**Kick-off memo: folding camera quadcopter**

We are starting a small quadcopter with a steadied camera, for a brand that sells hobby electronics only through its web shop. The buyers are mostly first-time pilots who want holiday video from a craft that rides in a day bag. Plan on 30,000 a year.

Every craft travels by parcel, and some come back. Folded, with rotors and pack fitted, it must drop into the pocket of the shop's standard carton, 190 x 140 x 85 mm. Folding is by hand, and nothing may come loose in transit. Mass is 600 g at most.

In use:
- Half an hour of hover in still air on one charge, and full lift of at least 1.7 times the weight, for wind.
- It holds its own position outdoors, and close to the ground.
- The camera can be aimed from level to straight down, and the picture stays level and steady while the craft tilts by up to 20 degrees.
- Live picture at 500 m in open country. Recording goes to a microSD card.
- A hard landing or a careless hand puts 15 N on one foot or one motor. It should survive that without a return.

The battery comes out without tools and charges on the brand's existing charger for 11.1 V lithium packs. Buyers will try to push it in upside down, and that must do no harm. A broken rotor blade must be something the buyer replaces at home with one small tool, from a spare sent by letter post. Flying is in dry weather only.

The shop price is about €250, which leaves us about €95 for the built craft without remote control and carton. Processes and suppliers are open. Please come back with a layout, the load cases and a plain list of what you cannot yet promise.

## Design

**160 mm rotors in a 140 mm pocket**

Half an hour of hover decides the rotors. For a given weight, ideal hover power falls in proportion to rotor diameter, so I want them large. My mass roll-up gives 538 g, or 1.32 N a rotor. With blades 73 mm long on pivots 7 mm from the shaft, the rotor is 160 mm across. Rigid arms are out at once: spread, the pods alone cover about 183 x 259 mm.

The camera belongs in the nose, so the front hinges have to lie behind its bay. That leaves them 61.5 mm ahead of the rear ones. If all arms lay at one height and folded toward each other, two 24.4 mm pods would leave about 18 mm of arm each. The motors would then stand some 80 mm apart lengthwise, the rotors would be half as wide, and hover power would double. So the arms pass each other at two levels. The front roots lie 24.4 mm higher than the rear ones, the front arms fold back, and the rear arms fold forward beneath them. This allows arms of 93.2 and 95.5 mm. The blades swing freely on their pivots and park along the body. Folded, it measures about 166 x 123 x 74 mm.

Open at 121 degrees, the front and rear shafts on one side are 158.7 mm apart, so the discs overlap by about 1 mm in plan. They run 32.5 mm apart in height, so that is harmless. The price of two levels is two lengths of leg.

Each rotor needs about 0.014 N m at 8,600 rpm in hover and 0.027 N m at 12,000 rpm, where it lifts 2.6 N. A stock 1805 outrunner of 1,500 rpm/V gives 6.4 mN m an ampere, so a peak of 0.035 N m, which leaves some torque for speeding up, takes 5.5 A against its 6 A burst rating. Direct drive needs no gears. The shaft runs in the motor's own two ball bearings, and three M2 screws hold the base.

**A hinge with wires through it**

A rear foot stands 103 mm out from its hinge, so a hard landing puts 15 N x 103 mm = 1.55 N m on it. A turned hollow pin would serve, but the €95 speaks against four of them. I mould the journals onto the arm's root instead, 8 mm above and 10.2 mm below, about 12.5 mm apart. Each then takes about 124 N. The motor wires rise through the hollow upper journal and turn inward inside the lug, so folding only twists them.

Inside the root, a spring of about 27 N presses a toothed acetal disc onto a fixed cam. I estimate a hold of 0.12 N m, over three times the rotor's peak torque, and the arm snaps toward its stop at either end. A sideways knock in the folding direction of about 1.3 N at the motor (0.12 / 0.093) folds the arm instead of loading it.

The arm is a channel open below, so that wires can be laid in. Open, its torsion constant is only about 18 mm⁴. With a cover bonded along both edges it is about 950 mm⁴, and 15 N pulling sideways on a long leg's foot twists it by something under two degrees.

Arms, covers and hinge blocks are glass-filled nylon (PA6-GF30). One hinge block serves front left and rear right, and its mirror image serves the other two corners, so four hinges need two block tools.

**A steady picture**

A fixed camera with electronic correction cannot look both level and straight down, so the camera turns in pitch from 35 degrees up to 115 down. Roll has 30 degrees each way. Yaw has 20, to take out the twitch that two axes would leave in.

The three small direct-drive motors give 3.4 mN m at 5 V. The worst-balanced axis, roll, asks for about 0.8. Their shafts are hollow, and the leads run through them.

The gimbal hangs on four thin silicone balls of 0.37 N/mm each. With 28 g on them that makes 37 Hz, far below the rotors' 143 Hz, and about 7 % of the shake passes.

**A pack that strangers handle**

The 11.1 V charger fixes three cells in series. I take stock 3,100 mAh pouch cells: 34.4 Wh and 165 g. They can give 31 A against a 24 A peak. The pack slides in from the tail under an inner frame, whose roof carries the power, flight and gimbal boards. Two sprung side catches hold it. Upside down, two ribs on the pack meet the roof 14.5 mm before it is home, while the contact blades reach only 3.2 mm into the pack, so they never touch.

Case, cap and frame are flame-retardant PC-ABS, since they surround the cells. Two flat copper strips carry the current over the cells to the plug.

**Tools, bought parts and wiring**

At 30,000 a year nearly every plastic piece is injection moulded. That asks for even walls of about 1.1 to 1.3 mm, draft, and edges set back 0.6 mm where a gate faces a neighbour. Milled aluminium arms would be stiffer, but they cost machine time on every craft. The body shells and legs are PC-ABS. The blades are PA6-GF30, gated at the hub so that the fibres lie along them. The heat sink is sawn from an aluminium extrusion, and its fins stand out through the belly.

Motors, cells, camera, GPS, compass, flow camera, ultrasonic ranger and video module are bought. The flow camera and ranger look down through the belly and hold position near the ground. Each long leg houses an antenna, and the right one also houses the compass, away from the pack's current.

Each arm is finished first: motor, wires, lamp, cover and leg. Its root then drops into the upturned hinge block, followed by spring and cam, and the lower lug squeezes the spring as it is screwed on. The hinges are screwed into the lower body, then the frame goes in with gimbal and boards. The arm wires are soldered from above before the top shell closes. The blades follow, each with one M2 shoulder screw that has a dry locking patch and takes a 1.5 mm hex key.

**What I can and cannot promise**

- Folded size: met as drawn, 166 x 123 x 74 mm in a pocket of 190 x 140 x 85 mm. Cells of 4,100 mAh in the same outline add 3 x 2.8 mm to the stack and lift the body's crown from 72 to about 80 mm, so the fit in the pocket must be tried with the holder on.
- Folding by hand: met, with about 1.3 N at the motor. Nothing loose in transit: missed, since the blades and the gimbal can swing in the parcel. A slip-on holder must keep both still, and fit the carton's pocket with the craft. Its shape has to be worked out on the taller body, then tested in the parcel.
- Mass: met as drawn, 538 g. The larger pack and its tunnel use up the whole 600 g, so the craft must be weighed with them.
- Lift: met by calculation as drawn, 4 x 2.6 / 5.28 = 1.97 times the weight. With the larger pack it comes close to 1.7, so the rotors' thrust must be measured.
- Half an hour: missed. The motors take 4 x 1.5 A x 11.1 V = 66.6 W, and video, camera and sensors about 3.4 W more. 34.4 Wh then lasts 29 minutes to empty, and 26 with a tenth kept for landing. The 62 g still free must go into 4,100 mAh cells, 53 g heavier, and the larger tunnel they need; frame, shells and pack have to be redrawn about 8 mm taller around them. At 600 g, hover takes 66.6 x (600/538)^1.5 + 3.4 = 82 W, so 45.5 Wh lasts 33 minutes, or 30 with a tenth kept, and lift falls to 1.77 times the weight. The gimbal's motors, the lamps and the boards are not in that sum and eat into the tenth kept, so their draw must be added up, and a timed hover must still show the half hour.
- Camera aim and tilt: met. For 20 degrees of tilt there are 35 above level, 25 beyond straight down and 30 in roll. How steady the picture is remains to be tested.
- Position hold and 500 m picture: to be tested.
- microSD: met, through a slot in the body's side.
- Dry weather only: this lets the motors and the heat sink's fins stay open to the air.
- 15 N on foot or motor: to be tested. The weak spot is the hinge block's screws in the body. I estimate 310 N on one 2 mm screw in plastic, so the front bosses have ribs up to the seat. What pulls such a screw out of PC-ABS must still be worked out; if 310 N comes near it, the screws must be longer or thicker.
- Pack without tools, harmless upside down: met.
- Existing charger: missed so far. The voltage fits, but a lead from it to the pack's blade plug is still to be designed and tested. For that the brand must tell us the charger's plug, and whether it reads each cell's voltage, which the pack's two poles cannot give it.
- Blade change with one tool: met, but the screw needs fresh thread locker, and blades come in two hands that a buyer can mix up. A loose blade can fly off and a wrong one can tip the craft at take-off, so each spare brings a new screw with a dry locking patch, and each hand of blade shares a colour with the bells it belongs on: dark grey for clockwise, light grey for anticlockwise. A wrong blade still fits, so whether first-time pilots heed the colours must still be tried; if they do not, each hand needs a hub that fits only its own bells. Letter post: met, since a blade of 76 x 15 x 6 mm goes as a large letter, which may be 20 mm thick.
- €95: not costed, so quotes for tools, bought parts and assembly must settle it before release. Moulded journals, shared hinge blocks and stock motors and cells serve it.

One more point is open: the hinge spring keeps the arm flat on its washer only up to 0.14 N m. Full power brings 2.6 x 0.0955 = 0.25 N m, so the arm may then lift through its play, by up to 0.45 degrees. At 600 g, hover alone brings 1.47 x 0.0955 = 0.14 N m, less what the arm itself weighs. That leaves little in hand, so the timed hover must also show that the arms lie still; if they do not, the hinge needs a stronger spring, or journals with less than their 0.1 mm of play.

**A short flight, and two things still to draw**

The model that follows still has the 3,100 mAh pack, and neither the holder nor the charging lead. The cells and the quotes for the €95 hold up its release; the holder and the lead must be ready before the first parcel leaves.

design.py (build123d, millimetres) builds the pieces and their assembly, and ends with product, the parts list, where each made piece names the folder of its shop programs. Its other words: bodies: what moves as one, the first standing still; joins: how the copies of a body hold; joints: a tree, each at 0 in the pose drawn; stops: copies that meet at the end of a range; followers: pushed along until they touch; springs: their two ends; cables: drawn only; order: each copy with the way it comes from, and how far; show: about six seconds of the product at work; yearly: how many are made in a year; spec: the ratings, loads, sizes and flows of such a product; drives: what moves each axis; tools: tool points with their payload; balances: it walks, flies, swims or balances. Part 1 of 3:

FILE: design.py
"""Folding camera quadcopter with a three-axis gimbal, drawn folded. The nose points to -x, its left side to -y."""
import functools
import math

from build123d import *


SIDES = (-1, 1)
WALL = 1.3  # fuselage shells
THIN = 1.1  # covers, cases and camera shells
RIB = 1.1  # a rib, at its free edge
DRAFT = 0.6  # ribs, bosses and hidden walls
GAP = 0.1  # between mouldings that meet
GATE_ROOM = 0.6  # an edge that carries a gate stands back from its neighbour, to leave room for the vestige

# Screws that form their own thread: diameter, pilot hole, clearance hole, head, boss
SCREW, PILOT, CLEAR, HEAD, BOSS = 1.7, 1.35, 1.9, 3.2, 3.8
BIG_SCREW, BIG_PILOT, BIG_CLEAR, BIG_HEAD, BIG_BOSS = 2, 1.6, 2.2, 3.8, 4.1
SMALL_SCREW, SMALL_PILOT, SMALL_CLEAR, SMALL_HEAD, SMALL_BOSS = 1.4, 1.15, 1.6, 2.7, 3.2

# Fuselage
NOSE, RING_END, TAIL, CAP_END = 3, 7.5, 159, 169
BELLY, SEAM = 12.5, 54.5
SIDE_DRAFT = 0.9
# x, half width at the seam, y and z of the shoulder, z of the crown, rounding of the shoulder
BACK_ROWS = [(NOSE, 21.5, 21.1, 58.9, 59.1, 0.95), (RING_END, 22.6, 21.8, 60.9, 61.6, 0.75), (13, 23.5, 21.8, 63.4, 64.8, 0.55),
             (19, 24.2, 21.8, 65.2, 67.3, 0.42), (28, 24.9, 22, 65.7, 68.8, 0.4), (45, 25.8, 22.5, 66, 70.2, 0.4),
             (65, 26, 22.7, 66.3, 71.2, 0.4), (90, 26, 22.7, 66.5, 71.6, 0.4), (120, 26, 22.7, 65.7, 70.8, 0.42),
             (145, 25.9, 22.5, 64, 68.4, 0.45), (TAIL, 25.6, 22.2, 62.2, 66.2, 0.5)]
# x, half width at the seam, z of the knee, half width and z of the bottom
BELLY_ROWS = [(NOSE, 21.6, 50.6, 17.8, 47.3), (RING_END, 22.7, 50.4, 19, 45.9), (16, 23.9, 50, 21.2, 44.2), (26, 24.8, 48.3, 22, 41.9),
              (33, 25.2, 45, 22.2, 37.6), (40, 25.6, 40, 22.2, 29.5), (46, 25.8, 38.5, 22.2, 19.5), (53, 26, 37.5, 22.2, 13.4),
              (60, 26, 35, 22.2, BELLY), (80, 26, 21, 22.5, BELLY), (100, 26, 16.5, 23, BELLY), (145, 25.9, 16.5, 23, BELLY),
              (TAIL, 25.6, 16.5, 22.7, BELLY)]
BAY_START, BAY_END, BAY_HALF = 12.2, 50.5, 20  # opening for the gimbal
AIRWAY_HALF, AIRWAY_Z = 9, 20  # lets air from the gimbal's bay on to the video module
SIDE_SEAMS, CAP_SEAM_Z, GROOVE = (50, 140), 24.8, 0.2  # fine seams beside the lugs and on the battery's cap, and their depth
LAMP_Z, LAMP_W, LAMP_H = 53.2, 41, 9.6  # headlight opening
LAMP_SEAT, LAMP_LEDGE, LAMP_BACK = 6.6, 1, 10.6
RIB_PITCH, RIBS = 2.6, 15
BACK_RIBS, SEAM_TABS = (75, 110, 135), (20, 38, 85, 116, 134)
SHELL_SCREWS = [(x, s * 21.7) for x in (101, 147.6) for s in SIDES]
NOSE_SCREWS = [(47, s * 15.5) for s in SIDES]
FRAME_SCREWS = [(91, s * 21.5) for s in SIDES]
FRAME_FOOT, ROOF, FRAME_T = 44, 56.3, 1.2  # inner frame
ROOF_TOP = ROOF + FRAME_T
TUNNEL_HALF, SKIRT_START, FRAME_END, FRAME_NOSE_HALF = 18.3, 80, TAIL - 1.5, 20.8
GUIDE_X, GUIDE_PLAY, GUIDE_FOOT, GUIDE_RIB_Y = (74.5, 81, 89), 0.15, 47, 11  # start, end of the land and of the ramp that centre the pack
HARNESS_SLOT = (24.9, 36.4, -18.6, -14.8)  # takes the gimbal's harness with its plug
RAIL_Y, RAIL_START, RAIL_NOTCH = 14.6, 89.5, (123, 131)  # the battery's rails, and the way through them for the leads of the belly

# Arm hinges: z is the underside of the arm's root
FRONT_HINGE, REAR_HINGE = (64, 35.5, 44.8), (125.5, 35.3, 20.4)
ROOT, ROOT_H, ROOT_R = 5.7, 9.9, 3.5  # half width, height, corner
OPEN_ANGLE = 121
LUG_BACK, LUG_FORE, LUG_AFT, LUG_OUT, LUG_SLANT = 9.5, -11, 13.6, -6.3, 3.2
LUG_TOP, LUG_BOTTOM, LUG_PLAY = 16.6, -4.4, 0.15
PLUG_END, PLUG_STEP = 11.6, 0.8  # the part of the clevis that enters the wall
LUG_GAP, LUG_TAB = 0.7, (-1.6, 4.2)  # the top shell stands clear of the front lugs, but for a tab
# Two ears with a gusset on each side hold a clevis in the body.
EAR_Z, EAR_T, EAR_HALF, EAR_END, GUSSET_TOP = -LUG_PLAY, 2, 3.2, 19.7, 8.5
EARS = [(s * 6.6, 17.4) for s in SIDES]
EAR_SEAT_HALF = 2.7  # a front ear's end bears on a cross rib of its boss, whose rib to the wall rises to the ear too
STOP_PAD, STOP_X, STOP_RECESS = 0.4, 12.2, 0.4
# The root turns on a greased journal in each lug. They lie 12.5 apart, so their play lets the arm tilt 0.45 degrees at most;
# up to 0.14 N m, one and a half times the moment in hover, the spring keeps it flat on the shim.
UPPER_JOURNAL, LOWER_JOURNAL, JOURNAL_PLAY, JOURNAL_TOP, JOURNAL_BOTTOM, LEAD_IN = 8, 10.2, 0.1, 12, -2.7, 0.3
# The wires pass over the spring's seat, rise through the hollow upper journal and run inward inside the lug: folding only twists them.
WIRE_BORE, WIRE_SLOT, WIRE_FLOOR, WIRE_WAY = 4.6, 3.8, 6.3, (11.8, 15.3)
# The lower lug is a cap that carries the fixed cam
CAM_SCREWS, CAM_SCREW_SEAT, TENON, TENON_H, WEB_Y = [(-7.2, 6.3), (8.6, 7.9)], -2.6, (-2.8, 4.4, 8.4, 10.4), 3, 7.2
# Detent: 27 N on two helical flanks of 50 degrees at a radius of 2.6 hold 0.12 N m, over three times the rotor's peak torque
CAM_D, CAM_BORE, CAM_FLOOR, CAM_RISE, CAM_DISC = 7.2, 7.5, -3, 1.1, 1
CAM_KEY, CAM_KEY_R, CAM_KEY_H = 1.8, 4.2, 3.6  # the keys are in their slots before the spring is squeezed
CAM_SPIGOT, CAM_SPIGOT_TOP = 3, 2.2  # guides the sliding cam
CAM_FLANK, CAM_BITE, CAM_TOOTH = 20, 13, 30  # degrees: a whole flank, how far down it the tooth stands at a stop, the tooth's tip
CAM_TURN = 90 - OPEN_ANGLE / 2  # the cam's valley, so that its land lies in the middle of the arm's travel
SPRING_D, SPRING_WIRE, SPRING_COILS, SPRING_FREE, SPRING_L = 6.4, 0.8, 2.5, 8.4, 5.4
SHIM_D, SHIM_BORE, SHIM_T = 11, 8.2, 0.2

# Arms, from the hinge: length, angle off the fuselage when folded, pod's bottom and top, arm's top at the root and at the pod, turn of the leg
FRONT = dict(length=93.2, folded=3.7, bottom=2.5, top=15.2, crest=11.1, neck=10.6, leg=15)
REAR = dict(length=95.5, folded=1.1, bottom=-4.4, top=7.1, crest=10.4, neck=3.6, leg=21)
ARM_WALL, ARM_FLAT, ARM_RAMP = 1.2, 13.3, 17.5
POD_R, POD_DRAFT, DECK, DECK_T = 12.2, 1.2, 3.6, 1.8  # radius at the bottom; the motor's seat lies DECK under the rim
CAP_CHORD, CAP_H = 5.6, 2  # stepped seam of the leg's cap
LEG_SCREWS = [(4.4, s * 7.2) for s in SIDES]
CHEEK_X, CHEEK_Y = (-0.9, 9.3), (4.15, 5.45)  # the leg's sides go on up to the motor's seat, and carry its bending
SCREW_PAD = 2.3  # height of the pads that sink the heads in covers and caps
COVER_SCREWS, ARM_RIBS = (26, 72), (36, 60)
COVER_PLAY, COVER_LIP, COVER_LIP_H = 0.13, 0.9, 2.6  # the cover's lips are bonded to the arm's walls
POD_BLEND, POD_BLEND_OFF, LEG_BLEND = 1.5, 3, 0.5
LENS_X, LENS_L, LENS_H = 48, 10.5, 1.7
FOOT_H, FOOT_W, FOOT_L, FOOT_STEM, LEG_FLOOR = 2, 6.8, 5.4, 2, 2
# inner and outer radius and width of the leg at the cap, and the middle of its foot
LONG_LEG, SHORT_LEG = (3.9, 12, 10, 5), (5, 11.8, 10.4, 8.1)
LEG_LEAN = 2.8  # of the long leg's mould

# Motors, from the pod's rim
BELL_D, BELL_GAP, BELL_TOP, BELL_CHAMFER, BELL_PLATE = 23.5, 0.3, 8.8, 1.4, 2.8
MOTOR_BOLT_R, MOTOR_BOLTS = 6, (0, 120, 240)  # M2 on a 12 circle
MOTOR_SHAFT, MOTOR_BEARING, MOTOR_BEARING_W = 2, 5, 2.5
LEAD_R = 7.6  # where the leads leave the windings
PIVOT_R, HUB_D, HUB_H, HUB_PLAY = 7, 6, 5.1, 0.1
PIVOT_HEAD, PIVOT_HEAD_H, PIVOT_SHANK, PIVOT_THREAD = 4, 1.2, 2.8, 2.6
PIVOT_RELIEF = 0.5  # in the bell, for the run-out of the screw's thread
# radius from the pivot, y and z of the leading edge, y and z of the trailing edge, thickness
BLADE_ROWS = [(1, 2.1, 2.9, -2.1, 2, 1.8), (4, 2.5, 3, -2.6, 1.6, 1.7), (8, 3.5, 3.3, -3.3, 1, 1.5), (13, 4.7, 3.5, -4.7, 0.45, 1.35),
              (20, 5.9, 3.5, -6.7, -0.3, 1.25), (30, 6.4, 3.4, -8.3, -0.6, 1.15), (42, 5.7, 3.3, -8.4, 0, 1.05), (55, 4, 3.1, -7.3, 0.9, 1),
              (66, 1.9, 3, -5.7, 1.7, 0.95), (70, 0.9, 2.9, -4.6, 2, 0.9), (73, 0.1, 2.9, -1.2, 2.7, 0.85)]
# An elliptic nose, and a taper to the thin trailing edge. Between them the mould wants its least wall, so both are short
BLADE_TAPER, BLADE_WALL, BLADE_TAIL = 0.8, 0.82, 0.3
AEROFOIL = ((0, 0), (0.08, 0.6), (0.28, 1), (0.6, 0.7), (1, 0))  # share of the way from nose to taper, and how full it is there
BLADE_SWING = 147.6  # each way from straight out, until it meets its partner's hub
# front left, front right, rear left, rear right: direction of the outer pivot, and of the outer and the inner blade
PARKED = [(-31, 183, 177), (44, 180.5, 187), (213, -13, -15), (147, 13, 15)]

# Gimbal
BARREL_X, BARREL_Z, BARREL_R = 24, 26.6, 9.4
BARREL_Y, BARREL_END, SUPPORT_Y = (-12.3, 13.3), 18, (-17.9, -12.6)
BEZEL_X, BEZEL_Y, BEZEL_W, BEZEL_H = 12.8, -1.5, 16, 12.6
WINDOW_T, WINDOW_RIM, HOOD_D, LENS_D, BEZEL_BLEND = 0.6, 1.1, 10, 7, 1.2
GM_D, GM_H, GM_BORE, GM_BOLT_R = 14, 6.5, 3, 4.5  # gimbal motor
GM_PLATE = 1.4  # what its screws pass through
ROLL_FACE, YAW_X, YAW_FACE = 36.9, 32, 45  # seats of the roll and yaw bells
YAW_TOP, FLEX_Z = YAW_FACE + 0.6, 38  # the yaw arm's top, and its slot for the leads
SUPPORT_END = 37.4
PLATE_Z = YAW_FACE + GM_H
# Four thin balls of 30 Shore A, 0.37 N/mm each, carry 28 g at 37 Hz and pass on 7 % of the rotors' 143 Hz.
DAMPERS = [(x, s * 15.5) for x in (21, 40.5) for s in SIDES]
DAMPER_NECK, DAMPER_HEAD, DAMPER_BELLY, DAMPER_BORE, DAMPER_WALL, DAMPER_H = 5, 6.2, 8, 3.8, 0.55, 5.6
DAMPER_COLLAR, DAMPER_ROUND, DAMPER_TAIL, DAMPER_TAIL_H = 0.7, 1.4, 1.4, 5.5
DAMPER_Z = ROOF - DAMPER_H - GM_PLATE  # underside of the plate's ears

# Battery
PACK_Z, PACK_START, PACK_W, PACK_H = 40, 74, 34.6, 30.6  # at its front end
PACK_DRAFT = 0.5
KEY_RIB_Y, KEY_RIB_X, KEY_RIB_Z = 6.5, 143, 21.4  # upside down, these ribs meet the frame's roof 14 mm before the pack is home
CELL_L, CELL_W, CELL_T, CELL_X = 77, 32, 8.7, 80.5
TAB_Y, TAB_W, TAB_T, TAB_END = 9.7, 6, 0.2, 162.6
BUS_W, BUS_T, BUS_R, BUS_Z, BUS_FOOT = 6, 0.4, 0.6, 52.2, 38  # 2.4 mm2 of copper; lying flat, it leaves the cells 9 % to swell in their middle
FILM_L, FILM_W, FILM_T, FILM_R, FILM_OVER = 78, 29, 0.2, 2, 1.5  # between the top cell and the bus strips; it overhangs the cell at one end
THERMISTOR_X, THERMISTOR_Z = 147, 39.5  # on the side of the middle cell
WELD_LEDGE = 0.6
CAP_START, CAP_R = TAIL + 0.15, 6.5
FLANGE_END = CAP_START + THIN
CATCH_X, CATCH_Z, CATCH_H, CATCH_OUT, CATCH_TRAVEL = (160.4, 164.8), 35, 17, 26.9, 1.3
FINGER_Y, HOOK_Y, HOOK_X = (21.1, 22.6), 23.7, (152.3, 156)
# A catch slides on two legs between the case's flange and the cap's ribs. Its spring (4 N; 5.2 N to let go) pushes midway between two stops:
# the finger's slot ahead and a lip behind
CATCH_LEG_END, CATCH_LEG_Z, CATCH_LIP, CATCH_LIP_HALF, CATCH_RIB_Z = 16.6, 2.7, 1.2, 4.2, 4.9
CATCH_SEAT, CATCH_SPRING_D, CATCH_SPRING_WIRE, CATCH_SPRING_COILS, CATCH_SPRING_FREE = 15, 2.5, 0.4, 16, 13.1
CATCH_FLOOR = CATCH_OUT - 1.4
KEY_Z, KEY_D, KEY_PLAY, KEY_GRIP, GAUGE_Z, GAUGE_PITCH = 41, 7, 0.3, 0.25, 49.5, 4
SOCKET_X, SOCKET_W, SOCKET_H, POLE_Y = 66.5, 14, 8, 4
SOCKET_WALL, POLE_LEAD_IN, MAIN_LEAD = (71.2, 72.4), 0.5, 3.4  # the main leads are AWG 14
POLES = [(SOCKET_X + 2, s * POLE_Y) for s in SIDES]  # minus and plus, where the socket's leads rise to the power board

# Boards: x from, x to, half width, thickness
BOARD_Z = ROOF_TOP + 2
POWER_BOARD, POWER_SCREWS = (65.5, 119, 18, 1.2), [(x, s * 13.8) for x in (68.7, 115.8) for s in SIDES]
FLIGHT_BOARD, FLIGHT_SCREWS = (121, 155, 16, 1), [(x, s * 12.8) for x in (133, 151.8) for s in SIDES]
GIMBAL_BOARD, GIMBAL_SCREWS = (15.5, 44.5, 14, 1), [(18.7, 0), (41.3, 0)]
PACK_BOARD_X, PACK_BOARD, PACK_PEGS, PACK_RESTS = 160.9, (18, 59.5, 13.7, 1), [(27.5, 0), (56.4, 9.5)], (22.6, 56.5)  # along z
LAMP_BOARD, HEAD_BOARD = (-9, 9, 3.4, 0.8), (-18.5, 18.5, 3.5, 0.8)
# Where the leads land on the boards, in each board's own x and y; for a socket, the middle of its mouth and the way it faces
PAD_STEPS, PAD_Y = (7.1, 8.9, 11.5, 14.3, 17.1), 15.8  # from the power board's ends: two lamp wires, three phases
POWER_LINK, POWER_GIMBAL = (118, -4, 0), (92.2, 17, 90)
FLIGHT_LINK, FLIGHT_GPS, FLIGHT_VIDEO, FLIGHT_BELLY = (123.5, 8, 180), (126, -15, 270), (141.6, 15, 90), (141.6, -15, 270)
GIMBAL_POWER, GIMBAL_LAMP, GIMBAL_FLEX = (35, 13, 90), (16.5, 8, 180), (30, -13, 270)
LAMP_PADS, HEAD_PADS = [(-6.4, s * 1.2) for s in SIDES], [(8 + s * 1, 0) for s in SIDES]  # minus and plus
PACK_PADS, THERMISTOR_PADS = [(BUS_Z + BUS_T / 2, -s * POLE_Y) for s in SIDES], [(41.4, -9.5), (43, -9.5)]
TAB_SLOT, BUS_SLOT, SLOT_L = 0.5, 0.7, 6.6  # plated, for the cells' tabs and the bus strips
GPS_X, GPS_W = 55, 18
VIDEO_Z, VIDEO_SCREWS = 20.3, [(x, s * 9.5) for x in (57.5, 100.5) for s in SIDES]
VIDEO_X, COAX_SOCKETS = (55, 103), [(66, s * 3) for s in SIDES]
CARD_X = 82
# The heat sink's fins stand out through the belly
SINK_X, SINK_W, SINK_H, SINK_PLAY = (60.5, 97.5), 26, 8, 0.4
SENSOR_Z, FLOW_X, RANGER_X, RANGER_PITCH = 19.5, 112, 139, 13
SENSOR_SCREWS = [(x, s * 9.5) for x in (FLOW_X, RANGER_X) for s in SIDES]
FLOW_D, RANGER_D = 7, 10

ALONG_X = Plane.YZ  # sketch in y and z
ALONG_Y = Plane.ZX  # sketch in z and x


def tan(degrees):
    return math.tan(math.radians(degrees))


def polar(r, degrees):
    return r * math.cos(math.radians(degrees)), r * math.sin(math.radians(degrees))


def rect(u0, u1, v0, v1, r=0):
    return [(u0, v0, r), (u1, v0, r), (u1, v1, r), (u0, v1, r)]


def outline(corners, z=0, inset=0):
    """A closed wire at height z through corners (u, v) or (u, v, radius), moved inward by inset."""
    points = [Vector(c[0], c[1], z) for c in corners]
    sense = math.copysign(1, sum(p.cross(q).Z for p, q in zip(points, points[1:] + points[:1])))
    turns = []
    for k, corner in enumerate(corners):
        back, on = (points[k - 1] - points[k]).normalized(), (points[(k + 1) % len(points)] - points[k]).normalized()
        half, middle = math.radians(back.get_angle(on)) / 2, (back + on).normalized()
        move = inset * math.copysign(1, on.cross(back).Z * sense)
        p = points[k] + middle * (move / math.sin(half))
        r = corner[2] - move if len(corner) > 2 and corner[2] else 0
        turns.append((p + back * (r / math.tan(half)), p + middle * (r / math.sin(half) - r), p + on * (r / math.tan(half))))
    edges = []
    for turn, after in zip(turns, turns[1:] + turns[:1]):
        if (turn[0] - turn[2]).length > 1e-6:
            edges.append(Edge.make_three_point_arc(*turn))
        if (turn[2] - after[0]).length > 1e-6:
            edges.append(Edge.make_line(turn[2], after[0]))
    return Wire(edges)


def slab(corners, start, end, draft=0, at=Plane.XY):
    """An outline extruded from start to end, narrowing by its draft."""
    return Solid.make_loft([at * outline(corners, start), at * outline(corners, end, abs(end - start) * tan(draft))], ruled=True)


def post(u, v, d, start, end, draft=0, at=Plane.XY):
    """A round boss or hole, d across at start, narrowing by its draft."""
    base = Plane(at.from_local_coords((u, v, start)), at.x_dir, at.z_dir * math.copysign(1, end - start))
    if draft:
        return Solid.make_cone(d / 2, d / 2 - abs(end - start) * tan(draft), abs(end - start), base)
    return Solid.make_cylinder(d / 2, abs(end - start), base)


def block(x0, x1, y0, y1, z0, z1):
    return Solid.make_box(abs(x1 - x0), abs(y1 - y0), abs(z1 - z0), Plane((min(x0, x1), min(y0, y1), min(z0, z1))))


def turned(profile):
    """A profile of (radius, z) revolved about z."""
    return Solid.revolve(Face(Plane.XZ * outline(profile)), 360, Axis.Z)


def between(rows, x):
    """The row at x, on curves that pass through the given rows and never overshoot them."""
    rates = [[(v - u) / (b[0] - a[0]) for u, v in zip(a, b)] for a, b in zip(rows, rows[1:])]
    slopes = [rates[0], *([2 * p * q / (p + q) if p * q > 0 else 0 for p, q in zip(a, b)] for a, b in zip(rates, rates[1:])), rates[-1]]
    k = max(0, min(sum(row[0] <= x for row in rows) - 1, len(rows) - 2))
    h = rows[k + 1][0] - rows[k][0]
    t = (x - rows[k][0]) / h
    return [(1 + 2 * t) * (1 - t) ** 2 * a + t * (1 - t) ** 2 * h * p + t * t * (3 - 2 * t) * b + t * t * (t - 1) * h * q
            for a, b, p, q in zip(rows[k], rows[k + 1], slopes[k], slopes[k + 1])]


def steepness(rows, x, column):
    return math.hypot(1, between(rows, x + 0.5)[column] - between(rows, x - 0.5)[column])


def both_sides(x, runs):
    """Edges at x from runs of (y, z) control points on the +y side, and their mirror images."""
    ways = [[Vector(x, s * y, z) for y, z in run] for s in SIDES for run in runs]
    return [Edge.make_line(*way) if len(way) == 2 else Edge.make_bezier(*way) for way in ways]


def mix(p, q, share):
    return p[0] + (q[0] - p[0]) * share, p[1] + (q[1] - p[1]) * share


def back_edges(x, row, inset, foot):
    """The section over the seam: leaning sides that start at the height foot, round shoulders and a crown."""
    _, half, y, z, crown, rounding = between(BACK_ROWS, row)
    drop = inset * steepness(BACK_ROWS, row, 4)
    seam, shoulder, crown = (half - inset * 1.03, SEAM), (y - inset * 0.8, z - drop * 0.95), crown - drop
    side, top = mix(shoulder, seam, rounding * 0.9), mix(shoulder, (0.4 * y, crown), 0.2 + rounding * 0.25)
    handle = mix(shoulder, (0.4 * y, crown), 1)
    rise = (4 * crown - top[1]) / 3
    handle = (handle[0] * 0.8, rise)
    start = mix(seam, shoulder, (foot - SEAM) / (shoulder[1] - SEAM))
    arch = Edge.make_bezier(*[Vector(x, *p) for p in (top, handle, (-handle[0], rise), (-top[0], top[1]))])
    lead = mix(top, handle, -(top[0] - shoulder[0]) / (handle[0] - top[0]) * 0.7)
    return [*both_sides(x, [(start, side), (side, mix(side, shoulder, 0.7), lead, top)]), arch], start


def belly_edges(x, row, inset, head):
    """The section under the seam: drafted sides that start at the height head, a chamfer and a flat bottom."""
    _, half, z, flat, bottom = between(BELLY_ROWS, row)
    side = lambda height: (half - inset * 1.02 - (SEAM - height) * tan(SIDE_DRAFT), height)
    lift = inset * steepness(BELLY_ROWS, row, 4)
    knee, corner = side(z + lift * 0.45), (flat - inset * 0.75, bottom + lift)
    above, toe = side(knee[1] + 2), (corner[0] - 1, corner[1])
    upper, lower = mix(knee, corner, 0.4), mix(knee, corner, 0.75)
    runs = [(side(head), above), (above, knee, upper), (upper, lower), (lower, corner, toe)]
    return [*both_sides(x, runs), Edge.make_line((x, -toe[0], toe[1]), (x, *toe))], side(head)


@functools.cache
def hull(upper, inset=0.0):
    """The fuselage over or under the seam as a solid, inset from its skin; it runs a little past the seam and both ends."""
    wires = []
    for k in range(41):
        x = NOSE - 1 + (TAIL - NOSE + 2) * (k / 40) ** 1.35
        past = 1 + inset
        edges, (y, z) = back_edges(x, x, inset, SEAM - past) if upper else belly_edges(x, x, inset, SEAM + past)
        wires.append(Wire([Edge.make_line((x, -y, z), (x, y, z)), *edges]))
    return Solid.make_loft(wires)


def tail_section(x, inset, shrink=0):
    """The whole section of the tail, inset from its skin and shrunk further by scaling."""
    top, (y0, z0) = back_edges(0, TAIL, inset, SEAM + 0.5)
    bottom, (y1, z1) = belly_edges(0, TAIL, inset, SEAM - 0.5)
    half, crown = BACK_ROWS[-1][1] - inset, BACK_ROWS[-1][4]
    middle, ky, kz = (crown + BELLY) / 2, 1 - shrink / half, 1 - shrink / ((crown - BELLY) / 2 - inset)
    wire = Wire([*top, *bottom, *both_sides(0, [((y0, z0), (y1, z1))])])
    return wire.transform_geometry(Matrix([[1, 0, 0, x], [0, ky, 0, 0], [0, 0, kz, middle * (1 - kz)], [0, 0, 0, 1]]))


@functools.cache
def tail_cap(inset=0.0):
    """The battery's end cap as a solid: drafted, then rounded off."""
    end, r = CAP_END - inset, CAP_R - inset
    start = CAP_START - (1 if inset else 0)
    steps = [(start + (end - r - start) * k / 3, 0) for k in range(3)] + [(end - r + polar(r, a)[1], r - polar(r, a)[0]) for a in range(0, 81, 10)]
    return Solid.make_loft([tail_section(x, inset, shrink + (x - CAP_START) * tan(1.5)) for x, shrink in steps])


def hinges():
    """For each arm (front left, front right, rear left, rear right): the place of its hinge, its hand, and its sizes."""
    return [(Location((x, s * y, z), (0, 0, turn)), s * hand, arm)
            for (x, y, z), turn, hand, arm in ((FRONT_HINGE, 0, -1, FRONT), (REAR_HINGE, 180, 1, REAR)) for s in SIDES]


def spot(place, x, y, z=0):
    return tuple(round(v, 3) for v in (place * Location((x, y, z))).position)


def stadium(w, h):
    return rect(-w / 2, w / 2, LAMP_Z - h / 2, LAMP_Z + h / 2, h / 2 - 0.3)


def lug_windows(draft, reach=2):
    """Openings in the side walls for the four clevises; those in front are notches, drafted toward the seam."""
    windows = []
    for place, hand, arm in hinges():
        corners = rect(LUG_FORE + PLUG_STEP - GAP, LUG_AFT - PLUG_STEP + GAP,
                       hand * (LUG_BACK - reach), hand * (PLUG_END + (0.4 if draft > 0 else 2.2)))
        low, high = LUG_BOTTOM - GAP, LUG_TOP + GAP
        if arm is FRONT:
            windows.append(slab(corners, *((low, high) if draft > 0 else (high, low)), -abs(draft)).moved(place))
        else:
            side = rect(low, high, corners[0][0], corners[1][0])
            windows.append(slab(side, corners[2][1], corners[0][1], -abs(draft), ALONG_Y).moved(place))
    return windows


def lug_gaps():
    """In the top shell, over the front lugs, on both sides of the tab."""
    spans = ((LUG_FORE + PLUG_STEP, LUG_TAB[0]), (LUG_TAB[1], LUG_AFT - PLUG_STEP))
    return [slab(rect(*span, hand * LUG_BACK, hand * (PLUG_END + 2.2)), LUG_TOP - 1, LUG_TOP + LUG_GAP, DRAFT).moved(place)
            for place, hand, _ in hinges()[:2] for span in spans]


def side_seams():
    """Upright V-grooves that follow the draft of the lower body's sides."""
    grooves = []
    for x in SIDE_SEAMS:
        for s in SIDES:
            tip = lambda z: between(BELLY_ROWS, x)[1] - (SEAM - z) * tan(SIDE_DRAFT) - GROOVE
            vee = lambda z: outline([(x, s * tip(z)), (x - 1, s * (tip(z) + 1)), (x + 1, s * (tip(z) + 1))], z)
            grooves.append(Solid.make_loft([vee(BELLY), vee(SEAM + 0.1)], ruled=True))
    return grooves


def rail_top(x):
    return PACK_Z - PACK_H / 2 - (x - PACK_START) * tan(PACK_DRAFT) - 0.15


def make_top_shell():
    high = 75
    with BuildPart() as room:
        add(hull(True, WALL))
        add([post(x, y, BOSS, ROOF_TOP, high, -DRAFT) for x, y in NOSE_SCREWS], mode=Mode.SUBTRACT)
        for x in BACK_RIBS:
            add(slab(rect(x - RIB / 2, x + RIB / 2, -30, 30), between(BACK_ROWS, x)[4] - 3.3, high, -DRAFT), mode=Mode.SUBTRACT)
    with BuildPart() as shell:
        add(hull(True))
        add(block(RING_END + GAP, TAIL, -30, 30, SEAM, high), mode=Mode.INTERSECT)
        add(room.part, mode=Mode.SUBTRACT)
        # posts that reach down to the frame's feet, and tabs that line the seam up
        reach = FRAME_FOOT + FRAME_T
        with BuildPart(mode=Mode.PRIVATE) as posts:
            add([slab(rect(x - BOSS / 2, x + BOSS / 2, y - BOSS / 2, y + BOSS / 2, 1.7), reach, high, -0.5) for x, y in SHELL_SCREWS])
            add([slab(rect(x - RIB / 2, x + RIB / 2, y, y * 1.3), SEAM + 0.5, high, -DRAFT) for x, y in SHELL_SCREWS])
            for x in SEAM_TABS:
                inner = between(BELLY_ROWS, x)[1] - WALL - 0.25
                add([slab(rect(x - 2.5, x + 2.5, s * (inner - RIB), s * inner), SEAM - 2, high, -0.5) for s in SIDES])
                add([slab(rect(x - 2.4, x + 2.4, s * (inner - 0.5), s * 30), SEAM + 0.3, high, -0.5) for s in SIDES])
            add([hull(True, WALL / 2).fuse(block(0, TAIL, -24.6, 24.6, reach - 1, SEAM - 0.5))], mode=Mode.INTERSECT)
        add(posts.part)
        add(lug_windows(-DRAFT)[:2], mode=Mode.SUBTRACT)
        add(lug_gaps(), mode=Mode.SUBTRACT)
        add([post(x, y, PILOT, reach, reach + 6.2) for x, y in SHELL_SCREWS]
            + [post(x, y, PILOT, ROOF_TOP, ROOF_TOP + 6) for x, y in NOSE_SCREWS], mode=Mode.SUBTRACT)
    return shell.part


def lamp_bore():
    return slab(stadium(LAMP_W, LAMP_H), NOSE, LAMP_SEAT, DRAFT, ALONG_X).fuse(
        slab(stadium(LAMP_W - 2 * LAMP_LEDGE, LAMP_H - 2 * LAMP_LEDGE), LAMP_SEAT, RING_END + 0.6, DRAFT, ALONG_X))


def card_slot(reach=28):
    return slab(rect(VIDEO_Z + 1, VIDEO_Z + 2.8, CARD_X - 6, CARD_X + 6, 0.5), 20.6, reach, -DRAFT, ALONG_Y)


def make_lower_body():
    low = BELLY - 1
    seat = FRAME_FOOT - 1.5
    with BuildPart() as room:
        add(hull(False, WALL))
        add(block(0, RING_END, -30, 30, low, 60), mode=Mode.SUBTRACT)
        ribs = [slab(rect(BAY_END + 0.5, BAY_END + 0.5 + RIB, -30, 30), 49, low, -DRAFT)
                - slab(rect(BAY_END - 1, BAY_END + 3, -AIRWAY_HALF, AIRWAY_HALF), AIRWAY_Z, 50, -1)]
        ribs += [slab(rect(x0, x1, s * RAIL_Y - RIB / 2, s * RAIL_Y + RIB / 2), 25, low, -DRAFT)
                 & slab([(low - 1, 70), (rail_top(70), 70), (rail_top(170), 170), (low - 1, 170)], -30, 30, 0, ALONG_Y)
                 for s in SIDES for x0, x1 in ((RAIL_START, RAIL_NOTCH[0]), (RAIL_NOTCH[1], TAIL - 1))]
        ribs += [slab(rect(HOOK_X[1] + 0.25, HOOK_X[1] + 1.45, s * (FINGER_Y[1] + 0.25), s * 30), CATCH_Z + 5, low, -0.5) for s in SIDES]
        for x, y in SHELL_SCREWS:
            ribs.append(slab([(x - 2.8, y * 1.4), (x - 2.8, y - math.copysign(2.8, y), 2.7),
                              (x + 2.8, y - math.copysign(2.8, y), 2.7), (x + 2.8, y * 1.4)], FRAME_FOOT, low, -0.5))
        for x, y in FRAME_SCREWS:
            ribs += [post(x, y, BOSS - 0.2, FRAME_FOOT, low, -DRAFT), slab(rect(x - RIB / 2, x + RIB / 2, y, y * 1.4), FRAME_FOOT - 1, low, -DRAFT)]
        pilots = [post(x, y, PILOT + 0.05, FRAME_FOOT, FRAME_FOOT - 6, DRAFT) for x, y in FRAME_SCREWS]
        for place, hand, arm in hinges():
            for u, v in EARS:
                x, y, z = spot(place, u, hand * v, EAR_Z)
                rib_top = z if arm is FRONT else z - EAR_Z + LUG_BOTTOM - 0.4
                ribs += [post(x, y, BIG_BOSS, z, low, -0.5), slab(rect(x - WALL / 2, x + WALL / 2, y, y * 1.7), rib_top, low, -DRAFT)]
                if arm is REAR:
                    ribs.append(slab(rect(x - 1.3, x + 1.3, y, math.copysign(RAIL_Y, y)), z - 0.5, low, -DRAFT))
                else:
                    across = [spot(place, u, hand * w)[1] for w in (EAR_END - WALL, EAR_END)]
                    ribs.append(slab(rect(x - EAR_SEAT_HALF, x + EAR_SEAT_HALF, *across), z, low, -DRAFT))
                pilots.append(post(x, y, BIG_PILOT + 0.05, z, z - 6.6, DRAFT))
        for screws, z in ((VIDEO_SCREWS, VIDEO_Z), (SENSOR_SCREWS, SENSOR_Z)):
            ribs += [post(x, y, SMALL_BOSS, z, low, -DRAFT) for x, y in screws]
            pilots += [post(x, y, SMALL_PILOT + 0.05, z, z - 4.4, DRAFT) for x, y in screws]
        add(ribs, mode=Mode.SUBTRACT)
    with BuildPart() as body:
        add(hull(False))
        add(block(NOSE, TAIL, -30, 30, low, SEAM), mode=Mode.INTERSECT)
        add(hull(True) & slab([(SEAM - 0.2, NOSE), (63, NOSE), (63, RING_END - 0.15), (SEAM - 0.2, RING_END)], -30, 30, 0, ALONG_Y))
        add(room.part, mode=Mode.SUBTRACT)
        add([lamp_bore(), card_slot(), *lug_windows(DRAFT), *pilots], mode=Mode.SUBTRACT)
        add(side_seams(), mode=Mode.SUBTRACT)
        add(slab(rect(BAY_START, BAY_END, -BAY_HALF, BAY_HALF, 3), low, 50), mode=Mode.SUBTRACT)
        add([post(x, y, HEAD + 0.4, seat, low, -0.5) for x, y in SHELL_SCREWS]
            + [post(x, y, CLEAR, seat, FRAME_FOOT) for x, y in SHELL_SCREWS], mode=Mode.SUBTRACT)
        with BuildSketch(Plane.XY.offset(low)):  # openings for the heat sink, and for the eyes of the flow camera and the ranger
            with Locations((sum(SINK_X) / 2, 0)):
                RectangleRounded(SINK_X[1] - SINK_X[0] + 2 * SINK_PLAY, SINK_W + 2 * SINK_PLAY, 0.8)
            with Locations((FLOW_X, 0)):
                Circle(FLOW_D / 2 + 0.2)
            with Locations((RANGER_X, 0)), GridLocations(RANGER_PITCH, 0, 2, 1):
                Circle(RANGER_D / 2 + 0.2)
        extrude(amount=3, mode=Mode.SUBTRACT)
    return body.part


def make_inner_frame():
    """Roof and sides of the battery tunnel."""
    out, start, end = TUNNEL_HALF + THIN, 14.5, FRAME_END
    with BuildPart() as frame:
        side = [(start, FRAME_NOSE_HALF, 3), (46, FRAME_NOSE_HALF, 8), (53, out, 8), (end, out)]
        add(slab([(x, -y, *r) for x, y, *r in side] + side[::-1], ROOF, ROOF_TOP))
        for s in SIDES:
            lean = (ROOF - FRAME_FOOT) * tan(DRAFT)
            skirt = [(s * TUNNEL_HALF, ROOF), (s * out, ROOF), (s * (out + lean), FRAME_FOOT), (s * (TUNNEL_HALF + lean), FRAME_FOOT)]
            add(slab(skirt, SKIRT_START, end, 0, ALONG_X) & slab(rect(SKIRT_START, end, -30, 30), ROOF, FRAME_FOOT, DRAFT))
            edge = [(18, FRAME_NOSE_HALF - GAP), (45.5, FRAME_NOSE_HALF - GAP), (52.5, out - GAP), (SKIRT_START + 2, out - GAP)]
            add(slab([(x, s * y) for x, y in edge] + [(x, s * (y - 1)) for x, y in edge[::-1]], ROOF, ROOF - 2.5, DRAFT))
            # ramps lead the pack's nose between two lands at its sides and under two at its top, before the blades meet the plug
            x0, x1, x2 = GUIDE_X
            land, top = PACK_W / 2 + GUIDE_PLAY, PACK_Z + PACK_H / 2 + GUIDE_PLAY
            add(slab([(x0, s * land), (x1, s * land), (x2, s * (out - 0.7)), (x2, s * (out - 0.2)), (x0, s * (out - 0.2))], ROOF, GUIDE_FOOT, 0.5))
            add(slab([(ROOF + 0.5, x0), (top, x0), (top, x1), (ROOF, x2), (ROOF + 0.5, x2)], s * GUIDE_RIB_Y, s * (GUIDE_RIB_Y + RIB), 0, ALONG_Y))
            for u0, u1 in ((FRAME_SCREWS[0][0], SHELL_SCREWS[0][0]), (SHELL_SCREWS[2][0],) * 2):
                add(slab(rect(u0 - 3, u1 + 3, s * (out - 0.4), s * 24.1, 0.4), FRAME_FOOT, FRAME_FOOT + FRAME_T))
            cheek = rect(*SOCKET_WALL, s * (SOCKET_W / 2 - 0.9), s * (SOCKET_W / 2 + 4))
            add(slab(cheek, PACK_Z - SOCKET_H / 2, ROOF, -0.5))
            add(slab(rect(SOCKET_WALL[0] - 6, SOCKET_WALL[0] + 0.5, s * (SOCKET_W / 2 + 2.5), s * (SOCKET_W / 2 + 3.5)), PACK_Z, ROOF, -0.5))
        add(slab(rect(SOCKET_WALL[0] + 0.05, SOCKET_WALL[1] - 0.05, -SOCKET_W / 2, SOCKET_W / 2), PACK_Z + SOCKET_H / 2, ROOF, -0.5))
        screws = POWER_SCREWS + FLIGHT_SCREWS + GIMBAL_SCREWS
        add([post(x, y, BOSS + 0.2, ROOF_TOP, BOARD_Z, 1) for x, y in screws])
        with BuildSketch(Plane.XY.offset(FRAME_FOOT)):
            with Locations(screws):
                Circle(SMALL_PILOT / 2)
            with Locations(SHELL_SCREWS + FRAME_SCREWS + NOSE_SCREWS):
                Circle(CLEAR / 2)
            with Locations(DAMPERS):
                Circle(DAMPER_NECK / 2)
            with Locations(POLES):
                Circle(MAIN_LEAD / 2 + 0.3)
            x0, x1, y0, y1 = HARNESS_SLOT
            with Locations(((x0 + x1) / 2, (y0 + y1) / 2)):
                RectangleRounded(x1 - x0, y1 - y0, 1)
            with Locations((92, 0), (141, 0)):  # air to the boards
                RectangleRounded(22, 16, 3)
        extrude(amount=BOARD_Z - FRAME_FOOT, mode=Mode.SUBTRACT)
    return frame.part


def gate_flats():
    """Trims both round ends of a plate in the headlight opening.."""
    return block(0, LAMP_BACK, GATE_ROOM - LAMP_W / 2, LAMP_W / 2 - GATE_ROOM, LAMP_Z - LAMP_H, LAMP_Z + LAMP_H)


def make_headlight_grille():
    back = LAMP_SEAT - 1
    with BuildPart() as grille:
        add(block(back - 1, back, -25, 25, LAMP_Z - 6, LAMP_Z + 6))
        for k in range(RIBS):
            y = (k - (RIBS - 1) / 2) * RIB_PITCH
            wave = [(5.5, 4.6), (3.1, 2.7, 0.8), (-0.2, 4.1, 5), (-3.7, 2.9, 0.8), (-5.5, 4.6), (-5.5, back - 0.5), (5.5, back - 0.5)]
            add(slab([(LAMP_Z + p[0], *p[1:]) for p in wave], y - 1, y + 1, 0, ALONG_Y)
                & slab(rect(y - 0.75, y + 0.75, 40, 66), back - 0.5, NOSE - 0.4, 7, ALONG_X))
        add(slab(stadium(LAMP_W - 0.3, LAMP_H - 0.3), back, NOSE - 1, 0, ALONG_X) & gate_flats(), mode=Mode.INTERSECT)
        with BuildSketch(ALONG_X.offset(back)):  # slits for the light
            with Locations((0, LAMP_Z)), GridLocations(RIB_PITCH, 0, RIBS - 1, 1):
                Rectangle(1, 4.6)
        extrude(amount=-1, mode=Mode.SUBTRACT)
    return grille.part


def make_headlight_diffuser():
    """A milky cup behind the grille, closed by the lamp board.."""
    w, h = LAMP_W - 2 * LAMP_LEDGE - 0.3, LAMP_H - 2 * LAMP_LEDGE - 0.3
    with BuildPart() as cup:
        add(slab(stadium(LAMP_W - 0.3, LAMP_H - 0.3), LAMP_SEAT, LAMP_SEAT - 1, 0, ALONG_X) & gate_flats())
        add(slab(stadium(w, h), LAMP_SEAT, LAMP_BACK, DRAFT, ALONG_X))
        add(slab(stadium(w - 2.3, h - 2.3), LAMP_BACK, LAMP_SEAT, DRAFT, ALONG_X), mode=Mode.SUBTRACT)
    return cup.part


def lug_plan():
    return [(LUG_FORE, LUG_BACK), (LUG_FORE + LUG_SLANT, LUG_OUT, 3.5), (LUG_AFT - LUG_SLANT, LUG_OUT, 3.5), (LUG_AFT, LUG_BACK)]


LUG_SEAT = ROOT_H + SHIM_T  # underside of the upper lug


def root_room():
    """The room for the root, between the stop for the open arm and the stop for the folded one."""
    along, square = polar(1, -OPEN_ANGLE), polar(1, -OPEN_ANGLE - 90)
    on_pad = lambda s: tuple((ROOT + STOP_PAD + 0.02) * n + s * d for n, d in zip(square, along))
    stop, tip = ROOT - STOP_X * tan(REAR["folded"]) + 0.02, on_pad(4.6)
    recess = [(LUG_FORE + STOP_RECESS + LUG_SLANT * (LUG_BACK - y) / (LUG_BACK - LUG_OUT), y) for y in (tip[1], LUG_BACK + 0.3)]
    plan = [(-3.2, WEB_Y), (-6.95, 3), on_pad(3.6), tip, *recess, (-20, LUG_BACK + 0.3), (-20, -10), (20, -10), (20, stop + 0.4),
            (STOP_X, stop), (STOP_X - 1.6, stop + 0.1), (STOP_X - 2, ROOT + 0.3), (6.4, ROOT + 0.3), (5.2, WEB_Y)]
    return slab(plan, -LUG_PLAY, LUG_SEAT, 0.5)


def clevis_holes():
    """The upper journal's bearing, the socket for the lower lug's tenon, and the screws' holes."""
    r = (UPPER_JOURNAL + JOURNAL_PLAY) / 2
    return [turned([(0, LUG_SEAT), (r + LEAD_IN, LUG_SEAT), (r, LUG_SEAT + LEAD_IN), (r, JOURNAL_TOP + 0.2), (0, JOURNAL_TOP + 0.2)]),
            slab(rect(*TENON, 0.5), -LUG_PLAY, LUG_SEAT - 1.5, 0.5), *(post(x, y, PILOT + 0.1, -LUG_PLAY, 8, 0.5) for x, y in CAM_SCREWS),
            *(post(x, y, BIG_CLEAR, EAR_Z, EAR_Z + EAR_T) for x, y in EARS)]


def clevis_cores():
    """The wires' way inside the upper lug, a pocket on each side of it, and one behind the stop."""
    low, high = WIRE_WAY
    return [slab(rect(*across, 0.6), PLUG_END, end, DRAFT, ALONG_Y)
            for across, end in (((low, high, -2.7, 2.7), -2.7), ((low - 0.3, high, -7.6, -5.1), -2.5), ((low - 0.3, high, 5.1, 9.4), -3.5),
                                ((EAR_T + 0.6, ROOT_H, -8.4, -4.8), LUG_BACK - 0.9))]


def make_clevis():
    """Upper lug, stops and ears of the front left and rear right arms' hinges."""
    with BuildPart() as clevis:
        add(slab(lug_plan(), -LUG_PLAY, LUG_TOP + 1))
        add(slab([(LUG_BACK, -1), (LUG_BACK, LUG_TOP), (-8, LUG_TOP - (LUG_BACK + 8) * tan(0.55)), (-8, -1)], -20, 20, 0, ALONG_X), mode=Mode.INTERSECT)
        fillet([e for e in clevis.edges() if e.center().Y < LUG_BACK - 1 and e.center().Z > LUG_TOP - 1], 1.3)
        add(root_room(), mode=Mode.SUBTRACT)
        # plug, ears, cores and holes
        add(slab(rect(-1, LUG_TOP, LUG_FORE + PLUG_STEP, LUG_AFT - PLUG_STEP, 0.4), LUG_BACK, PLUG_END, DRAFT, ALONG_Y) & block(-20, 20, 0, 20, -LUG_PLAY, 20))
        floor, clear, reach = EAR_Z + EAR_T, BIG_HEAD / 2 + 0.15, EAR_END - PLUG_END
        gusset = slab([(PLUG_END, EAR_Z), (EAR_END, EAR_Z), (EAR_END, floor + 0.4), (PLUG_END, GUSSET_TOP)], -20, 20, 0, ALONG_X)
        for x, _ in EARS:
            ear = slab(rect(-5, 15, x - EAR_HALF, x + EAR_HALF), PLUG_END, EAR_END, DRAFT, ALONG_Y) & gusset
            add(ear - slab([(x - clear, PLUG_END), (x + clear, PLUG_END), (x + clear + reach * tan(DRAFT), EAR_END),
                            (x - clear - reach * tan(DRAFT), EAR_END)], floor, 15))
        add(clevis_cores(), mode=Mode.SUBTRACT)
        add(clevis_holes(), mode=Mode.SUBTRACT)
    return clevis.part


def mirrored(part):
    with BuildPart() as other:
        add(mirror(part, about=Plane.XZ, mode=Mode.PRIVATE))
    return other.part


def make_clevis_mirrored():
    return mirrored(make_clevis())


def ramps(width, start, end):
    """Two opposite sectors with helical flanks: width degrees wide at start, and a flank wider on each side at end."""
    sector = lambda half, z: outline([polar(1, -half), polar(9, -half), polar(9, half), polar(1, half)], z)
    one = Solid.make_loft([sector(width / 2, start), sector(width / 2 + CAM_FLANK, end)], ruled=True)
    return [one, one.rotate(Axis.Z, 180)]


def cam_wells():
    """Under the lower lug: the wells for the screws' heads, and a pocket that keeps its walls even."""
    return [*(post(x, y, HEAD + 0.3, CAM_SCREW_SEAT, LUG_BOTTOM - 1, -DRAFT) for x, y in CAM_SCREWS),
            slab(rect(-4.2, 5.6, 6.6, 10.2, 0.8), -1.8, LUG_BOTTOM - 1, -DRAFT)]

def make_fixed_cam():
    """The lower lug. In its bearing stand two lands; at either end of its travel the arm snaps down a flank, against its stop."""
    land, r = OPEN_ANGLE - 2 * CAM_BITE - CAM_TOOTH, (LOWER_JOURNAL + JOURNAL_PLAY) / 2
    with BuildPart() as lands:
        add(post(0, 0, CAM_D - 0.1, CAM_FLOOR, CAM_FLOOR + CAM_RISE, 0.5))
        add([ramp.rotate(Axis.Z, CAM_TURN) for ramp in ramps(180 - land - 2 * CAM_FLANK, CAM_FLOOR, CAM_FLOOR + CAM_RISE)], mode=Mode.SUBTRACT)
    with BuildPart() as cam:
        add(slab(lug_plan(), -LUG_PLAY, LUG_BOTTOM, DRAFT))
        fillet([e for e in cam.edges() if e.center().Y < LUG_BACK - 1 and e.center().Z < LUG_BOTTOM + 0.1], 1.3)
        # heel, tenon, bearing and pockets
        add(slab(rect(LUG_FORE + PLUG_STEP, LUG_AFT - PLUG_STEP, LUG_BACK - 0.5, PLUG_END), -LUG_PLAY, LUG_BOTTOM, DRAFT))
        x0, x1, y0, y1 = TENON
        add(slab(rect(x0 + 0.03, x1 - 0.03, y0 + 0.03, y1 - 0.03, 0.5), -LUG_PLAY, TENON_H, 0.5))
        chamfer(cam.faces().sort_by(Axis.Z)[-1].edges(), LEAD_IN)
        add([turned([(0, CAM_FLOOR), (r, CAM_FLOOR), (r, -LUG_PLAY - 0.2), (r + 0.2, -LUG_PLAY), (0, -LUG_PLAY)]),
             slab(rect(6.6, 9.4, -3.4, 4.4, 0.8), -LUG_PLAY, CAM_FLOOR, DRAFT), *cam_wells()], mode=Mode.SUBTRACT)
        add([post(x, y, CLEAR, LUG_BOTTOM, 0) for x, y in CAM_SCREWS], mode=Mode.SUBTRACT)
        add(lands.part)
        add(post(0, 0, CAM_SPIGOT, CAM_FLOOR, CAM_SPIGOT_TOP, 0.5))
        chamfer(cam.edges().filter_by_position(Axis.Z, CAM_SPIGOT_TOP - 0.01, CAM_SPIGOT_TOP + 0.01).filter_by(GeomType.CIRCLE), LEAD_IN)
    return cam.part


def make_fixed_cam_mirrored():
    return mirrored(make_fixed_cam())


def cam_height(arm):
    """Where the sliding cam's disc stands when the arm is folded."""
    return CAM_FLOOR + CAM_RISE * (2 - (CAM_BITE - arm["folded"]) / CAM_FLANK) + 0.01


def make_sliding_cam():
    """A disc with two teeth under it, keyed in the arm's root.."""
    with BuildPart() as cam:
        add([tooth & post(0, 0, CAM_D, 0, -CAM_RISE, 0.5) for tooth in ramps(CAM_TOOTH, -CAM_RISE, 0)])
        add(post(0, 0, CAM_D, 0, CAM_DISC))
        add([slab(rect(-CAM_KEY / 2, CAM_KEY / 2, s * (SPRING_D / 2 + 0.1), s * CAM_KEY_R), 0, CAM_KEY_H, 0.5) for s in SIDES])
        add(post(0, 0, CAM_SPIGOT + 1.6, CAM_DISC, CAM_DISC + 1.5, 1))
        add(post(0, 0, CAM_SPIGOT + 0.1, -2, 3), mode=Mode.SUBTRACT)
    return cam.part


def spring_seat(arm):
    return cam_height(arm) + CAM_DISC + SPRING_L


def coil(d, wire, length):
    with BuildPart() as spring:
        with BuildSketch():
            Circle(d / 2)
            Circle(d / 2 - wire, mode=Mode.SUBTRACT)
        extrude(amount=length)
    return spring.part


def make_hinge_spring():
    return coil(SPRING_D, SPRING_WIRE, SPRING_L)


def make_hinge_shim():
    return coil(SHIM_D, (SHIM_D - SHIM_BORE) / 2, SHIM_T)


def underside(arm, x):
    """Height of the arm's lower edge, which runs straight from the root to the pod."""
    return arm["bottom"] * min(max((x - ARM_FLAT) / (arm["length"] - POD_R - 1 - ARM_FLAT), 0), 1)


def arm_plan(arm, inset=0.0, start=-ROOT):
    y, end = ROOT - inset, arm["length"]
    r = ROOT_R if start < 0 else 0
    half = [(start, y, r), (end - 17, y, 16), (end - 7, y + 3.4)]
    return [(x, -v, *more) for x, v, *more in half] + half[::-1]


def arm_profile(arm, inset=0.0):
    """The arm from the side, in z and x."""
    end, bend = arm["length"], arm["length"] - POD_R - 1
    top = [(ROOT_H, -8), (ROOT_H, ARM_FLAT + 0.5, 3), (arm["crest"], ARM_RAMP, 5), (arm["neck"], bend, 40), (arm["neck"], end)]
    low = -10 if inset else 0
    return [(z - inset, x, *r) for z, x, *r in top] + [(arm["bottom"] + low, end), (arm["bottom"] + low, bend), (low, ARM_FLAT), (low, -8)]


def pod_place(arm, z=0):
    """The pod's axis, turned so that x points to the leg."""
    return Location((arm["length"], 0, z), (0, 0, -arm["leg"]))


def lens_place(arm):
    slope = math.degrees(math.atan2(underside(arm, LENS_X + 1) - underside(arm, LENS_X), 1))
    return Location((LENS_X, 0, underside(arm, LENS_X)), (0, -slope, 0)) * Location((0, 0, 0), (0, 0, 0 if arm is FRONT else 180))


def arm_notches(arm):
    """Open toward the lower edge: for the lamp's lens and the leg's cap."""
    return [block(-LENS_L / 2 - GAP, LENS_L / 2 + GAP, -ROOT - 1, -ROOT + 2, -1, LENS_H + 0.05).moved(lens_place(arm)),
            slab(rect(CAP_CHORD - 0.2, 15, -15, 15), arm["bottom"] - 1, arm["bottom"] + CAP_H, 4).moved(pod_place(arm))]


def wire_passage():
    """From the arm's channel over the spring's seat, and up through the upper journal.."""
    top = JOURNAL_TOP + 1
    return [post(0, 0, WIRE_BORE, WIRE_FLOOR, top, -DRAFT), slab(rect(0, ROOT + 0.6, -WIRE_SLOT / 2, WIRE_SLOT / 2, 0.5), WIRE_FLOOR, top, -DRAFT)]


def journal(d, start, end):
    back = math.copysign(LEAD_IN, start - end)
    return turned([(0, start), (d / 2, start), (d / 2, end + back), (d / 2 - LEAD_IN, end), (0, end)])


def arm_part(arm):
    end, bottom, top = arm["length"], arm["bottom"], arm["top"]
    low, seat = min(bottom, 0), top - DECK
    inner, pod = POD_R - ARM_WALL, pod_place(arm)
    with BuildPart() as room:  # the channel and the room under the motor
        add(slab(arm_plan(arm, ARM_WALL, ROOT), low - 0.5, 14, DRAFT))
        add(slab(arm_profile(arm, ARM_WALL), -15, 15, 0, ALONG_Y), mode=Mode.INTERSECT)
        add(post(end, 0, 2 * POD_R + 0.2, seat - DECK_T, 20), mode=Mode.SUBTRACT)
        add(post(end, 0, 2 * inner, bottom, seat - DECK_T, POD_DRAFT))
        add([post(x, 0, SMALL_BOSS, underside(arm, x) + SCREW_PAD, 15, -DRAFT) for x in COVER_SCREWS], mode=Mode.SUBTRACT)
        add([slab(rect(x - RIB / 2, x + RIB / 2, -8, 8), underside(arm, x) + 7.2, 15, -DRAFT) for x in ARM_RIBS], mode=Mode.SUBTRACT)
        for x, y in LEG_SCREWS:
            add([post(x, y, SMALL_BOSS, bottom + SCREW_PAD, seat, -DRAFT).moved(pod),
                 slab(rect(x - 1.3, x + 1.3, y, y * 1.6), bottom + SCREW_PAD, seat, -DRAFT).moved(pod)], mode=Mode.SUBTRACT)
    with BuildPart() as part:
        add(slab(arm_plan(arm), low, 14, DRAFT))
        add(slab(arm_profile(arm), -15, 15, 0, ALONG_Y), mode=Mode.INTERSECT)
        tops = [f for f in part.faces() if f.normal_at().Z > 0.5]
        fillet([e for f in tops for e in f.edges() if sum(e in g.edges() for g in tops) == 1 and e.center().X < end - 7.1], 0.8)
        add(post(end, 0, 2 * POD_R, bottom, top, POD_DRAFT))
        # the blend into the pod is turned about an axis nearer the arm, so that it runs out toward both sides
        r, neck = POD_R - POD_BLEND_OFF - (arm["neck"] - bottom) * tan(POD_DRAFT), arm["neck"]
        blend = turned([(r - 1, neck - 0.3), (r + 2.5 * POD_BLEND, neck - 0.3), (r + 0.4, neck + 0.3, 2),
                        (r - 0.4, neck + POD_BLEND + 0.5), (r - 1, neck + POD_BLEND + 0.5)])
        add(blend.moved(Location((end - POD_BLEND_OFF, 0, 0))) & slab(arm_plan(arm, 0.9), neck - 1, top, 10))
        add(slab(rect(3.4, 9, -ROOT - STOP_PAD - 0.04, -ROOT + 1), 0, ROOT_H - 0.9, 0.5))  # meets the clevis when open
        shut = STOP_X * (tan(arm["folded"]) - tan(REAR["folded"]))
        add(slab(rect(STOP_X - 1.8, STOP_X + 0.6, ROOT - 1, ROOT + shut), 0, ROOT_H - 0.9, 0.5))  # and when folded
        add([journal(UPPER_JOURNAL, ROOT_H, JOURNAL_TOP), journal(LOWER_JOURNAL, 0, JOURNAL_BOTTOM)])
        add(room.part, mode=Mode.SUBTRACT)
        add(post(end, 0, 2 * (inner - 0.3), top, seat, 1), mode=Mode.SUBTRACT)
        add(arm_notches(arm), mode=Mode.SUBTRACT)
        # the detent's bore, the wires' passage, and the holes in the motor's seat
        add([post(0, 0, CAM_BORE, JOURNAL_BOTTOM, spring_seat(arm), 0.5),
             slab(rect(-CAM_KEY / 2 - 0.1, CAM_KEY / 2 + 0.1, -CAM_KEY_R - 0.12, CAM_KEY_R + 0.12), JOURNAL_BOTTOM, CAM_KEY_H, 0.5)], mode=Mode.SUBTRACT)
        add(wire_passage(), mode=Mode.SUBTRACT)
        holes = [post(*polar(MOTOR_BOLT_R, a), 2.2, seat - DECK_T, seat) for a in MOTOR_BOLTS] + [post(0, 0, 5, seat - DECK_T, seat)]
        holes += [post(x, y, SMALL_PILOT, bottom, seat - 0.5) for x, y in LEG_SCREWS]
        holes.append(slab(rect(-LEAD_R - 2, -LEAD_R + 1.4, -2.6, 2.6, 1), seat - DECK_T - 0.1, seat))
        add([hole.moved(pod) for hole in holes], mode=Mode.SUBTRACT)
        add([post(x, 0, SMALL_PILOT, underside(arm, x), underside(arm, x) + 6.2) for x in COVER_SCREWS], mode=Mode.SUBTRACT)
    return part.part


def make_front_arm_left():
    return arm_part(FRONT)


def make_front_arm_right():
    return mirrored(arm_part(FRONT))


def make_rear_arm_right():
    return arm_part(REAR)


def make_rear_arm_left():
    return mirrored(arm_part(REAR))


def cover_profile(arm, low, high, reach=15):
    stations = (-reach, ARM_FLAT, arm["length"] - POD_R - 1, arm["length"] + reach)
    return [(underside(arm, x) + low, x) for x in stations] + [(underside(arm, x) + high, x) for x in stations[::-1]]


def cover_part(arm):
    """Closes the channel from root to pod. Bonded along both edges, it makes a box of the arm (J 950 mm4), which 15 N on a foot twists 1.5 degrees.."""
    half, start, end = ROOT - ARM_WALL - COVER_PLAY, ROOT + GATE_ROOM, arm["length"]
    with BuildPart() as cover:
        add(slab(arm_plan(arm, ARM_WALL + COVER_PLAY, start), -6, 6))
        add(slab(cover_profile(arm, 0, COVER_LIP_H), -15, 15, 0, ALONG_Y), mode=Mode.INTERSECT)
        over = slab(cover_profile(arm, THIN, 5), -15, 15, 0, ALONG_Y)
        for x0, x1, y in ((0, end, half - COVER_LIP), (LENS_X + LAMP_BOARD[0] - 0.4, LENS_X + LAMP_BOARD[1] + 0.4, 10), (end - 21, end, 10)):
            add(over & block(x0, x1, -y, y, -10, 10), mode=Mode.SUBTRACT)
        add(post(end, 0, 2 * (POD_R - ARM_WALL), -8, 8), mode=Mode.SUBTRACT)
        for x in COVER_SCREWS:
            z = underside(arm, x)
            add(post(x, 0, SMALL_HEAD + 2.2, z + 0.6, z + SCREW_PAD, 1))
            add([post(x, 0, SMALL_HEAD + 0.4, z - 1, z + SCREW_PAD - THIN), post(x, 0, SMALL_CLEAR, z, z + SCREW_PAD)], mode=Mode.SUBTRACT)
        add(slab(rect(LENS_X - LENS_L / 2 - 0.2, LENS_X + LENS_L / 2 + 0.2, -2.1, 2.1, 1), -6, 6), mode=Mode.SUBTRACT)
    return cover.part


def make_front_arm_cover():
    return cover_part(FRONT)


def make_rear_arm_cover():
    return cover_part(REAR)


LENS_TOP = 3.4
